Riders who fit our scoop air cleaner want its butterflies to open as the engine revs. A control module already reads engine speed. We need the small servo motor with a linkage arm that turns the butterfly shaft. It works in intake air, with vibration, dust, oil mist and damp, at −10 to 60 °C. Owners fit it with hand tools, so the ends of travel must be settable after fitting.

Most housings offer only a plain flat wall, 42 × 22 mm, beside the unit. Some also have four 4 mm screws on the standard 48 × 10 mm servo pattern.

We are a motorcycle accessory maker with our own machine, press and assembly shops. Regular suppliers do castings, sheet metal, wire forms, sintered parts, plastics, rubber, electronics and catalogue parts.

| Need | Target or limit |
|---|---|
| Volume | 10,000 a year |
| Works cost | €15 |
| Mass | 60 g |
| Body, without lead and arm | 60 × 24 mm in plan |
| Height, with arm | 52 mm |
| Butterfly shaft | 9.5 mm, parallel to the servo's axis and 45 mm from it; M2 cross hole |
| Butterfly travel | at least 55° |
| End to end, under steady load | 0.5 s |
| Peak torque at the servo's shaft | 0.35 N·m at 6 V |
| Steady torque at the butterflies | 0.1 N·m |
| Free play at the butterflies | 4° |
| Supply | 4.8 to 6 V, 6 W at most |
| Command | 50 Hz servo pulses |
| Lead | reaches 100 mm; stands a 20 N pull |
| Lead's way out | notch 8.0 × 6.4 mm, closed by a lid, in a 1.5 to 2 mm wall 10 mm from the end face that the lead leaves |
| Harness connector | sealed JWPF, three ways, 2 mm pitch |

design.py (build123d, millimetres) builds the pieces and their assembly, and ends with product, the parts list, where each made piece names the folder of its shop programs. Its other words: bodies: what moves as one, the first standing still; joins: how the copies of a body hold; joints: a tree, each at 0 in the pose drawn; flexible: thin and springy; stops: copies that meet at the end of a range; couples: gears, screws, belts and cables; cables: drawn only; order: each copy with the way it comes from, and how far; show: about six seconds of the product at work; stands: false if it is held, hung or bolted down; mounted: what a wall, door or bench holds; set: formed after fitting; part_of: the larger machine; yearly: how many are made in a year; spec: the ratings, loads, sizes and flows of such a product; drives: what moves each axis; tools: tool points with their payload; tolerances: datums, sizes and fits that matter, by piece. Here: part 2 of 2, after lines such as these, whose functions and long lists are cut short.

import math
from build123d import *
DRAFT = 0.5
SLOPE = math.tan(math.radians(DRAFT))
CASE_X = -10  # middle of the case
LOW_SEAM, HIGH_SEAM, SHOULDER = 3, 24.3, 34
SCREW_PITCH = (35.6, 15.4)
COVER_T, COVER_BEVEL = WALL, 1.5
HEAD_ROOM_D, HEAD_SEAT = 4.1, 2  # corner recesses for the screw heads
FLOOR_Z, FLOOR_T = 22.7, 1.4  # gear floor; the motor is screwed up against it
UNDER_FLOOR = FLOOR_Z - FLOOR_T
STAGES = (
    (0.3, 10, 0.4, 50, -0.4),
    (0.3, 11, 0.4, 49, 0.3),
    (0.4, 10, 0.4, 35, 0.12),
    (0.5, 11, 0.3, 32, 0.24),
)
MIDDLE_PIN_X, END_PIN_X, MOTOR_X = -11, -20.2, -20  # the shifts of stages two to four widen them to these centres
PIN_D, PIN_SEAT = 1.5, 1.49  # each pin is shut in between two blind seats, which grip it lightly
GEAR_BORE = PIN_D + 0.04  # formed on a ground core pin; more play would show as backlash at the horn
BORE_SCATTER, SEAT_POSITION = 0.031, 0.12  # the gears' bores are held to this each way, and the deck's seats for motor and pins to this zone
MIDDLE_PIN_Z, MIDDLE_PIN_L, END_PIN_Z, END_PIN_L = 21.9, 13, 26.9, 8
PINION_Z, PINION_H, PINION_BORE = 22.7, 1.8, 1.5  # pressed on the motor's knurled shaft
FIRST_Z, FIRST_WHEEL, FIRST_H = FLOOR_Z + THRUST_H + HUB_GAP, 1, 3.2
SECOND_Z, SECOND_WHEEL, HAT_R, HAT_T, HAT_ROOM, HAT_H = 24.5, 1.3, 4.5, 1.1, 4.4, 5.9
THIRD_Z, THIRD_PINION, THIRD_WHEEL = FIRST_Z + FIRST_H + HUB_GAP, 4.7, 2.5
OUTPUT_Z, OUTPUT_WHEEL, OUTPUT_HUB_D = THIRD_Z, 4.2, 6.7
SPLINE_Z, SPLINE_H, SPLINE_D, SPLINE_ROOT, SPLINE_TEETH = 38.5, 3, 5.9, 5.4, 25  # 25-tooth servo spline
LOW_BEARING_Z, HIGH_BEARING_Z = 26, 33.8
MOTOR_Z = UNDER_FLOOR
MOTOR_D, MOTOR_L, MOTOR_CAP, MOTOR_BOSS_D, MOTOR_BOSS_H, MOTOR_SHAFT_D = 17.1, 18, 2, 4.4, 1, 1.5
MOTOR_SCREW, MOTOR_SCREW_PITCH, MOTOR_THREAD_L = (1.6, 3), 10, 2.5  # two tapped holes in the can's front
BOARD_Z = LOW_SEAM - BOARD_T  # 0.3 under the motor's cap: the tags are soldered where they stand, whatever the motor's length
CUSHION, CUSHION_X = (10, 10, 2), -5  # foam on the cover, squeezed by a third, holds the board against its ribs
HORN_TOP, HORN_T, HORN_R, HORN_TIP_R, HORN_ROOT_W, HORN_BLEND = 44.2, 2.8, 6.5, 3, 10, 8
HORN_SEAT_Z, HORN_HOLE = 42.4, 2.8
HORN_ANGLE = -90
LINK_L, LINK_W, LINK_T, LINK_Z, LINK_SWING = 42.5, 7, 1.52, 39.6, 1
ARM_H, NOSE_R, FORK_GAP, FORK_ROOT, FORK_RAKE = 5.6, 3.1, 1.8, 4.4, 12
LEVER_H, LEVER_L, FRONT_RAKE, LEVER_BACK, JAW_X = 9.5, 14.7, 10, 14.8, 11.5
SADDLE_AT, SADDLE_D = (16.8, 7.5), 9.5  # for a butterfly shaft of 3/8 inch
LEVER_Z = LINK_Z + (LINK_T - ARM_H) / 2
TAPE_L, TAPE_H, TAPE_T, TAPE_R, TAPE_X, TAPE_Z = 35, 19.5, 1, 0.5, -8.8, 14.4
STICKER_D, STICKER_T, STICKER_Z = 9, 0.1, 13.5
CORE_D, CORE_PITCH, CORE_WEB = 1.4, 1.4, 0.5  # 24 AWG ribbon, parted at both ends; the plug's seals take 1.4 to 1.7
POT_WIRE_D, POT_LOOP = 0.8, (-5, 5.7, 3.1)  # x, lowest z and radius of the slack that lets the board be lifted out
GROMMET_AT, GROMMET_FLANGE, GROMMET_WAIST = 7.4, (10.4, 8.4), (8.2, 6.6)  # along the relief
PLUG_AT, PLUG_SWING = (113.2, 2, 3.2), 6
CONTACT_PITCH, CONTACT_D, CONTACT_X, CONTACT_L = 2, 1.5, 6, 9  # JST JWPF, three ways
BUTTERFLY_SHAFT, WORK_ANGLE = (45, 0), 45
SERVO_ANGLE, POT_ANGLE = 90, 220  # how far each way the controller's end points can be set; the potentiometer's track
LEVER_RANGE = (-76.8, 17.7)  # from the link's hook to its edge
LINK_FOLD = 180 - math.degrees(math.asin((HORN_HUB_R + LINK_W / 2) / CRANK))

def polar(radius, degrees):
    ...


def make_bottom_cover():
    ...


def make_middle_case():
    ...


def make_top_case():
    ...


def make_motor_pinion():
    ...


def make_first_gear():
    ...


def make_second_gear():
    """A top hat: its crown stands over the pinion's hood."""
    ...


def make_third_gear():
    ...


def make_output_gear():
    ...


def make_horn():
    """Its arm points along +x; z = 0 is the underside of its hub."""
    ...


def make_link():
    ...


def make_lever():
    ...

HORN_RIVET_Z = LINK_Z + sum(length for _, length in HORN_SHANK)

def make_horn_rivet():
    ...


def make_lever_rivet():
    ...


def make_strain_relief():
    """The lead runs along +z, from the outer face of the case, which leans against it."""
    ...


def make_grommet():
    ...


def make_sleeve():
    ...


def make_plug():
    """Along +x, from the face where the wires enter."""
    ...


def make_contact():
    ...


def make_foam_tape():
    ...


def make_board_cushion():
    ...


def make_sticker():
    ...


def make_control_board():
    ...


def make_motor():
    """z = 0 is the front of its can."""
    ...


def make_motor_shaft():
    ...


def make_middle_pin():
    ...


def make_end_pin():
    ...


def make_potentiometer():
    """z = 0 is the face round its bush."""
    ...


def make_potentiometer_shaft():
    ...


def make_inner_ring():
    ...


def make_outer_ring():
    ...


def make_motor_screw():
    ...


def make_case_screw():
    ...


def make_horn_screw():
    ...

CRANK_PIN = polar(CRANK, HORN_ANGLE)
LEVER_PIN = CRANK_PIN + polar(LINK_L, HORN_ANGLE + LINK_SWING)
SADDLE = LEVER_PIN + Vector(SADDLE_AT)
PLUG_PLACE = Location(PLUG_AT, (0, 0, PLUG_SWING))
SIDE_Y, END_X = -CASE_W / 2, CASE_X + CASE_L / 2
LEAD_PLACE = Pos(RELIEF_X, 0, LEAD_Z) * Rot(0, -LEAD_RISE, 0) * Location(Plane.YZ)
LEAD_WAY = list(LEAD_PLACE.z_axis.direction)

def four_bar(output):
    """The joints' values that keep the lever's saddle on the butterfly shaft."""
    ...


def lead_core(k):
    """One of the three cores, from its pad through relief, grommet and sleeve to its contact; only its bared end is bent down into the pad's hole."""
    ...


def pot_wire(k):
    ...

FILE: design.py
if __name__ == "__main__":
    inner_ring, outer_ring, contact = make_inner_ring(), make_outer_ring(), make_contact()
    case_screw, motor_screw = make_case_screw(), make_motor_screw()
    assembly = Compound(children=[
        Location() * make_middle_case(),  # Middle case-1
        Location() * make_top_case(),  # Top case-1
        Location() * make_bottom_cover(),  # Bottom cover-1
        *[Pos(CASE_X, 0, HEAD_SEAT) * corner * Rot(180, 0, 0) * case_screw for corner in GridLocations(*SCREW_PITCH, 2, 2)],  # Case screw
        Location((0, 0, BOARD_Z)) * make_control_board(),  # Control board-1
        Location((CUSHION_X, 0, COVER_T)) * make_board_cushion(),  # Board cushion-1
        Location((MOTOR_X, 0, MOTOR_Z)) * make_motor(),  # Motor-1
        Location((MOTOR_X, 0, MOTOR_Z)) * make_motor_shaft(),  # Motor shaft-1
        *[Pos(MOTOR_X, 0, FLOOR_Z) * side * motor_screw for side in GridLocations(1, MOTOR_SCREW_PITCH, 1, 2)],  # Motor screw
        Location((MOTOR_X, 0, PINION_Z)) * make_motor_pinion(),  # Motor pinion-1
        Location((MIDDLE_PIN_X, 0, MIDDLE_PIN_Z)) * make_middle_pin(),  # Middle pin-1
        Location((END_PIN_X, 0, END_PIN_Z)) * make_end_pin(),  # End pin-1
        Location((MIDDLE_PIN_X, 0, FIRST_Z)) * make_first_gear(),  # First gear-1
        Location((END_PIN_X, 0, SECOND_Z)) * make_second_gear(),  # Second gear-1
        Location((MIDDLE_PIN_X, 0, THIRD_Z)) * make_third_gear(),  # Third gear-1
        Location((0, 0, OUTPUT_Z)) * make_output_gear(),  # Output gear-1
        *[Pos(Z=z) * inner_ring for z in (LOW_BEARING_Z, HIGH_BEARING_Z)],  # Bearing inner ring
        *[Pos(Z=z) * outer_ring for z in (LOW_BEARING_Z, HIGH_BEARING_Z)],  # Bearing outer ring
        Location((0, 0, UNDER_FLOOR)) * make_potentiometer(),  # Potentiometer-1
        Location((0, 0, UNDER_FLOOR)) * make_potentiometer_shaft(),  # Potentiometer shaft-1
        Location((0, 0, SPLINE_Z), (0, 0, HORN_ANGLE)) * make_horn(),  # Horn-1
        Location((0, 0, HORN_SEAT_Z), (0, 0, 20)) * make_horn_screw(),  # Horn screw-1
        Location(LEVER_PIN + (0, 0, LINK_Z), (0, 0, HORN_ANGLE + LINK_SWING + 180)) * make_link(),  # Link-1
        Location(CRANK_PIN + (0, 0, HORN_RIVET_Z)) * make_horn_rivet(),  # Horn rivet-1
        Location(LEVER_PIN + (0, 0, LEVER_Z)) * make_lever(),  # Lever-1
        Location(LEVER_PIN + (0, 0, LEVER_Z + ARM_H)) * make_lever_rivet(),  # Lever rivet-1
        Location((TAPE_X, SIDE_Y + SLOPE * (HIGH_SEAM - TAPE_Z), TAPE_Z), (90 + DRAFT, 0, 0)) * make_foam_tape(),  # Foam tape-1
        Location((END_X - SLOPE * (HIGH_SEAM - STICKER_Z), 0, STICKER_Z), (0, 90 + DRAFT, 0)) * make_sticker(),  # Sticker-1
        LEAD_PLACE * make_strain_relief(),  # Strain relief-1
        LEAD_PLACE * Pos(Z=GROMMET_AT) * make_grommet(),  # Grommet-1
        Location() * make_sleeve(),  # Sleeve-1
        PLUG_PLACE * make_plug(),  # Plug-1
        *[PLUG_PLACE * Pos(CONTACT_X, k * CONTACT_PITCH) * contact for k in (-1, 0, 1)],  # Contact
    ])

UP, DOWN = [0, 0, 1], [0, 0, -1]
MOTOR = "brushed DC motor, size 020, 17.1 x 18, with knurled shaft, two M1.6 holes and varistor, 6 V, 15500 rpm, stall 2.3 mN m at 0.9 A"
POT = "servo potentiometer 11 mm, 5k linear, 220 deg, 3 mm shaft with one flat"
BEARING = "miniature ball bearing MR106-2RS, sealed, 6 x 10 x 3"

product = {
    "name": "Servo motor with linkage arm",
    "yearly": 10000,
    "part_of": "motorcycle air cleaner with butterflies",
    "stands": False,
    "mounted": ["Foam tape-1"],  # with its liner peeled off
    "pieces": {
        "Middle case": {"folder": "middle_case", "material": "PBT-GF30", "finish": "black plastic"},
        "Top case": {"folder": "top_case", "material": "PBT-GF30", "finish": "black plastic"},
        "Bottom cover": {"folder": "bottom_cover", "material": "PBT-GF30", "finish": "black plastic"},
        "Control board": {"folder": "control_board", "material": "FR4", "finish": "green plastic"},
        "Motor pinion": {"folder": "motor_pinion", "material": "brass C360", "finish": "brass"},
        "First gear": {"folder": "first_gear", "material": "acetal (POM)", "finish": "white plastic"},
        "Second gear": {"folder": "second_gear", "material": "PA6-GF30", "finish": "grey plastic"},
        "Third gear": {"folder": "third_gear", "material": "PA6-GF30", "finish": "dark grey plastic"},
        "Output gear": {"folder": "output_gear", "material": "PA6-GF30", "finish": "black plastic"},
        "Horn": {"folder": "horn", "material": "PA6-GF30", "finish": "black plastic"},
        "Link": {"folder": "link", "material": "stainless steel 304", "finish": "stainless steel"},
        "Horn rivet": {"folder": "horn_rivet", "material": "stainless steel 304", "finish": "stainless steel", "set": True},
        "Lever": {"folder": "lever", "material": "PA6-GF30", "finish": "black plastic"},
        "Lever rivet": {"folder": "lever_rivet", "material": "stainless steel 304", "finish": "stainless steel", "set": True},
        "Foam tape": {"folder": "foam_tape", "material": "foam", "finish": "#e2e3e6 plastic"},
        "Board cushion": {"folder": "board_cushion", "material": "foam", "finish": "dark grey plastic"},
        "Sticker": {"folder": "sticker", "material": "PET", "finish": "#e4dcea plastic"},
        "Strain relief": {"folder": "strain_relief", "material": "TPU", "finish": "black rubber"},
        "Grommet": {"folder": "grommet", "material": "rubber NBR", "finish": "black rubber"},
        "Case screw": {"bought": "TAPPING 2x30", "finish": "blackened steel"},
        "Motor screw": {"bought": "ISO7045 M1.6x3", "finish": "zinc steel"},
        "Horn screw": {"bought": "TAPPING 2.6x8", "finish": "blackened steel"},
        "Motor": {"bought": MOTOR, "material": "steel", "finish": "zinc steel", "grams": 15.5,
                  "threads": [{"male": False, "d": MOTOR_SCREW[0], "pitch": 0.35, "from": [0, y, 0], "to": [0, y, -MOTOR_THREAD_L]}
                              for y in (-MOTOR_SCREW_PITCH / 2, MOTOR_SCREW_PITCH / 2)]},
        "Motor shaft": {"bought": MOTOR, "material": "steel", "finish": "steel", "grams": 0.3},
        "Potentiometer": {"bought": POT, "material": "PA6", "finish": "black plastic", "grams": 1.3},
        "Potentiometer shaft": {"bought": POT, "material": "brass", "finish": "brass", "grams": 0.6},
        "Middle pin": {"bought": "hardened ground dowel pin 1.5 h6 x 13", "material": "steel", "finish": "steel", "grams": 0.18},
        "End pin": {"bought": "hardened ground dowel pin 1.5 h6 x 8", "material": "steel", "finish": "steel", "grams": 0.11},
        "Bearing inner ring": {"bought": BEARING, "material": "steel", "finish": "steel", "grams": 0.25},
        "Bearing outer ring": {"bought": BEARING, "material": "steel", "finish": "steel", "grams": 0.45},
        "Sleeve": {"bought": "heat-shrink sleeving, size 5, wall 0.4, polyolefin, 96 long", "material": "LDPE", "flexible": True, "finish": "black rubber", "grams": 0.9},
        "Plug": {"bought": "sealed connector JST JWPF, 3 ways, 2 mm pitch, 3 A", "material": "PBT-GF30", "finish": "white plastic", "grams": 0.8},
        "Contact": {"bought": "sealed connector JST JWPF, 3 ways, 2 mm pitch, 3 A", "material": "phosphor bronze", "finish": "tin", "grams": 0.07},
    },
    "bodies": {
        "case": ["Middle case-1"],
        "horn": ["Output gear-1", "Horn-1", "Horn screw-1", "Potentiometer shaft-1", "Bearing outer ring-1", "Bearing inner ring-2"],
        "link": ["Link-1", "Horn rivet-1"],
        "lever": ["Lever-1", "Lever rivet-1"],
        "third gear": ["Third gear-1"],
        "second gear": ["Second gear-1"],
        "first gear": ["First gear-1"],
        "rotor": ["Motor shaft-1", "Motor pinion-1"],
    },
    "joins": [
        ["Motor pinion-1", "Motor shaft-1", "press"],  # on the knurl
        ["Potentiometer-1", "Middle case-1", "glue"],
        ["Control board-1", "Motor-1", "solder"],
        ["Middle pin-1", "Middle case-1", "press"],
        ["Middle pin-1", "Top case-1", "press"],
        ["End pin-1", "Middle case-1", "press"],
        ["End pin-1", "Top case-1", "press"],
        ["Bearing outer ring-1", "Output gear-1", "press"],
        ["Bearing outer ring-2", "Top case-1", "press"],
        ["Horn rivet-1", "Link-1", "stake"],  # both rivets are rolled over
        ["Lever rivet-1", "Lever-1", "stake"],
        ["Sleeve-1", "Strain relief-1", "press"],  # shrunk on with hot air
        ["Foam tape-1", "Middle case-1", "glue"],  # tape, cushion and sticker are self-adhesive
        ["Board cushion-1", "Bottom cover-1", "glue"],
        ["Sticker-1", "Middle case-1", "glue"],
    ],
    "joints": [
        # The servo's own travel. Its controller leaves the works with both end points set to WORK_ANGLE, and no pulse takes it beyond them.
        {"name": "output", "type": "hinge", "on": "case", "moves": "horn", "at": [0, 0, HIGH_BEARING_Z], "axis": UP, "range": [-SERVO_ANGLE, SERVO_ANGLE]},
        {"name": "link", "type": "hinge", "on": "horn", "moves": "link", "at": list(CRANK_PIN + (0, 0, HORN_TOP - HORN_T / 2)), "axis": UP,
         "range": [-LINK_FOLD - LINK_SWING, LINK_FOLD - LINK_SWING]},
        {"name": "lever", "type": "hinge", "on": "link", "moves": "lever", "at": list(LEVER_PIN + (0, 0, LINK_Z + LINK_T / 2)), "axis": UP, "range": list(LEVER_RANGE)},
        {"name": "third gear", "type": "hinge", "on": "case", "moves": "third gear", "at": [MIDDLE_PIN_X, 0, THIRD_Z + THIRD_PINION], "axis": UP},
        {"name": "second gear", "type": "hinge", "on": "case", "moves": "second gear", "at": [END_PIN_X, 0, SECOND_Z + HAT_H], "axis": UP},
        {"name": "first gear", "type": "hinge", "on": "case", "moves": "first gear", "at": [MIDDLE_PIN_X, 0, FIRST_Z + FIRST_WHEEL], "axis": UP},
        {"name": "rotor", "type": "hinge", "on": "case", "moves": "rotor", "at": [MOTOR_X, 0, MOTOR_Z], "axis": UP},
    ],
    "stops": [
        {"joint": "link", "at": -LINK_FOLD - LINK_SWING, "between": ["Link-1", "Horn-1"]},
        {"joint": "link", "at": LINK_FOLD - LINK_SWING, "between": ["Link-1", "Horn-1"]},
        *({"joint": "lever", "at": end, "between": ["Lever-1", "Link-1"]} for end in LEVER_RANGE),
    ],
    "couples": [
        {"follows": "third gear", "drive": "output", "ratio": -STAGES[3][3] / STAGES[3][1], "between": ["Third gear-1", "Output gear-1"]},
        {"follows": "second gear", "drive": "third gear", "ratio": -STAGES[2][3] / STAGES[2][1], "between": ["Second gear-1", "Third gear-1"]},
        {"follows": "first gear", "drive": "second gear", "ratio": -STAGES[1][3] / STAGES[1][1], "between": ["First gear-1", "Second gear-1"]},
        {"follows": "rotor", "drive": "first gear", "ratio": -STAGES[0][3] / STAGES[0][1], "between": ["Motor pinion-1", "First gear-1"]},
    ],
    # 2.3 mN m x 227, less 4% in lead and bridge and 30% in gears and seals, gives 0.35 N m at stall; 15500 rpm gives 400 deg a second.
    # A third of it takes a smooth 0.3 A, 0.6 W, which warms the winding by 30 K and can be held for good.
    "drives": [{"joint": "output", "by": ["Motor-1", "Motor shaft-1"], "rated": 0.12, "peak": 0.35, "speed": 400, "brake": False}],
    "tools": [{"on": "Lever-1", "at": list(SADDLE + (-SADDLE_D / 2, 0, LEVER_Z + LEVER_H / 2)), "payload_kg": 0.8}],
    # Rails: 4.8 to 6 V, 1 A at peak, from the air cleaner's switched and fused control module, on the red and brown cores to J1;
    #        3.3 V, 6 mA, from the regulator U2, for the controller U1, the lower gates of the bridge and the potentiometer.
    # Motor: 0.9 A at stall, from the bridge Q1 to Q4 (4 A, each gate driven by itself) at 20 kHz; its tags are soldered into the board at M1.
    # Potentiometer: three wires to RV1, its wiper to the converter of U1; red goes to the end that the wiper nears while M1.2 is positive.
    # Command: 50 Hz pulses on the orange core, through R1 to U1, which is programmed at TP1 before the board goes in.
    # End points: taught through the same core at the final test, with the horn on, and again in the air cleaner if the butterflies ask for it.
    # There is no brake or stop button: U1 holds the motor's heat to that of the rated torque, and stops driving when the output is blocked
    # or the pulses cease; the ignition switch cuts the supply.
    "cables": [
        *({"d": CORE_D, "finish": f"{colour} plastic", "through": lead_core(k)} for k, colour in ((-1, "brown"), (0, "red"), (1, "orange"))),
        *({"d": POT_WIRE_D, "finish": f"{colour} plastic", "through": pot_wire(k)} for k, colour in ((-1, "green"), (0, "yellow"), (1, "red"))),
    ],
    "order": [
        {"put": ["Middle case-1"]},
        {"put": ["Middle pin-1", "End pin-1"], "from": UP, "travel": 15},
        {"put": ["Potentiometer-1", "Potentiometer shaft-1"], "from": DOWN, "travel": 35},
        {"group": "motor", "steps": [{"put": ["Motor-1", "Motor shaft-1"]}, {"put": ["Motor pinion-1"], "from": UP, "travel": 6}]},
        {"put": ["@motor"], "from": DOWN, "travel": 30},
        {"put": ["Motor screw-1", "Motor screw-2"], "from": UP, "travel": 12},
        {"put": ["First gear-1"], "from": UP, "travel": 15},
        {"put": ["Second gear-1"], "from": UP, "travel": 15},
        {"group": "output", "steps": [{"put": ["Output gear-1"]}, {"put": ["Bearing inner ring-1", "Bearing outer ring-1"], "from": DOWN, "travel": 6}]},
        {"put": ["@output"], "from": UP, "travel": 12},  # the case is still open below, and the nest backs the potentiometer
        {"put": ["Third gear-1"], "from": UP, "travel": 18},
        {"group": "top", "steps": [{"put": ["Top case-1"]}, {"put": ["Bearing inner ring-2", "Bearing outer ring-2"], "from": DOWN, "travel": 16}]},
        {"put": ["@top"], "from": UP, "travel": 22},
        {"put": ["Control board-1"], "from": DOWN, "travel": 10},
        {"put": ["Strain relief-1"], "from": DOWN, "travel": 10},  # it is moulded on the lead, and goes in with the board
        {"group": "bottom", "steps": [{"put": ["Bottom cover-1"]}, {"put": ["Board cushion-1"], "from": UP, "travel": 6}]},
        {"put": ["@bottom"], "from": DOWN, "travel": 10},
        {"put": [f"Case screw-{k}" for k in (1, 2, 3, 4)], "from": DOWN, "travel": 34},
        {"group": "sleeving", "steps": [{"put": ["Sleeve-1"]}, {"put": ["Grommet-1"], "from": [-v for v in LEAD_WAY], "travel": 10}]},
        {"put": ["@sleeving"], "from": LEAD_WAY, "travel": 10},
        {"put": ["Plug-1", "Contact-1", "Contact-2", "Contact-3"], "from": list(polar(1, PLUG_SWING)), "travel": 15},
        {"group": "linkage", "steps": [
            {"put": ["Link-1"]},
            {"put": ["Lever-1"], "from": [1, 0, 0], "travel": 12},
            {"put": ["Lever rivet-1"], "from": UP, "travel": 14},
            {"put": ["Horn-1"], "from": UP, "travel": 10},
            {"put": ["Horn rivet-1"], "from": UP, "travel": 10}]},
        {"put": ["@linkage"], "from": UP, "travel": 10},
        {"put": ["Horn screw-1"], "from": UP, "travel": 14},
        {"put": ["Sticker-1"], "from": [1, 0, 0], "travel": 10},
        {"put": ["Foam tape-1"], "from": [0, -1, 0], "travel": 10},
    ],
    "show": [{"move": four_bar(0), "seconds": 1},
             *({"move": four_bar(WORK_ANGLE * k / 3), "seconds": 0.17, "steady": True} for k in 2 * (1, 2, 3, 2, 1, 0, -1, -2, -3, -2, -1, 0)),
             {"move": {"output": 0, "link": 0, "lever": 0}, "seconds": 1}],
    "tolerances": {
        **{gear: {"features": [{"at": [0, 0, z], "d": GEAR_BORE, "size": [-BORE_SCATTER, BORE_SCATTER]}]}
           for gear, z in (("First gear", FIRST_WHEEL), ("Second gear", HAT_H), ("Third gear", THIRD_PINION))},
        "Middle case": {"features": [{"at": [x, 0, z], "position": SEAT_POSITION} for x, z in (
            (MOTOR_X, MOTOR_Z + MOTOR_BOSS_H / 2), (END_PIN_X, END_PIN_Z + PIN_D / 2), (MIDDLE_PIN_X, MIDDLE_PIN_Z + PIN_D / 2))]},
    },
    "spec": {
        "grams": 50,
        "volts": 6,
        "watts": 6,
        "loads": [{"joint": "output", "newton_metres": 0.35}],
    },
}
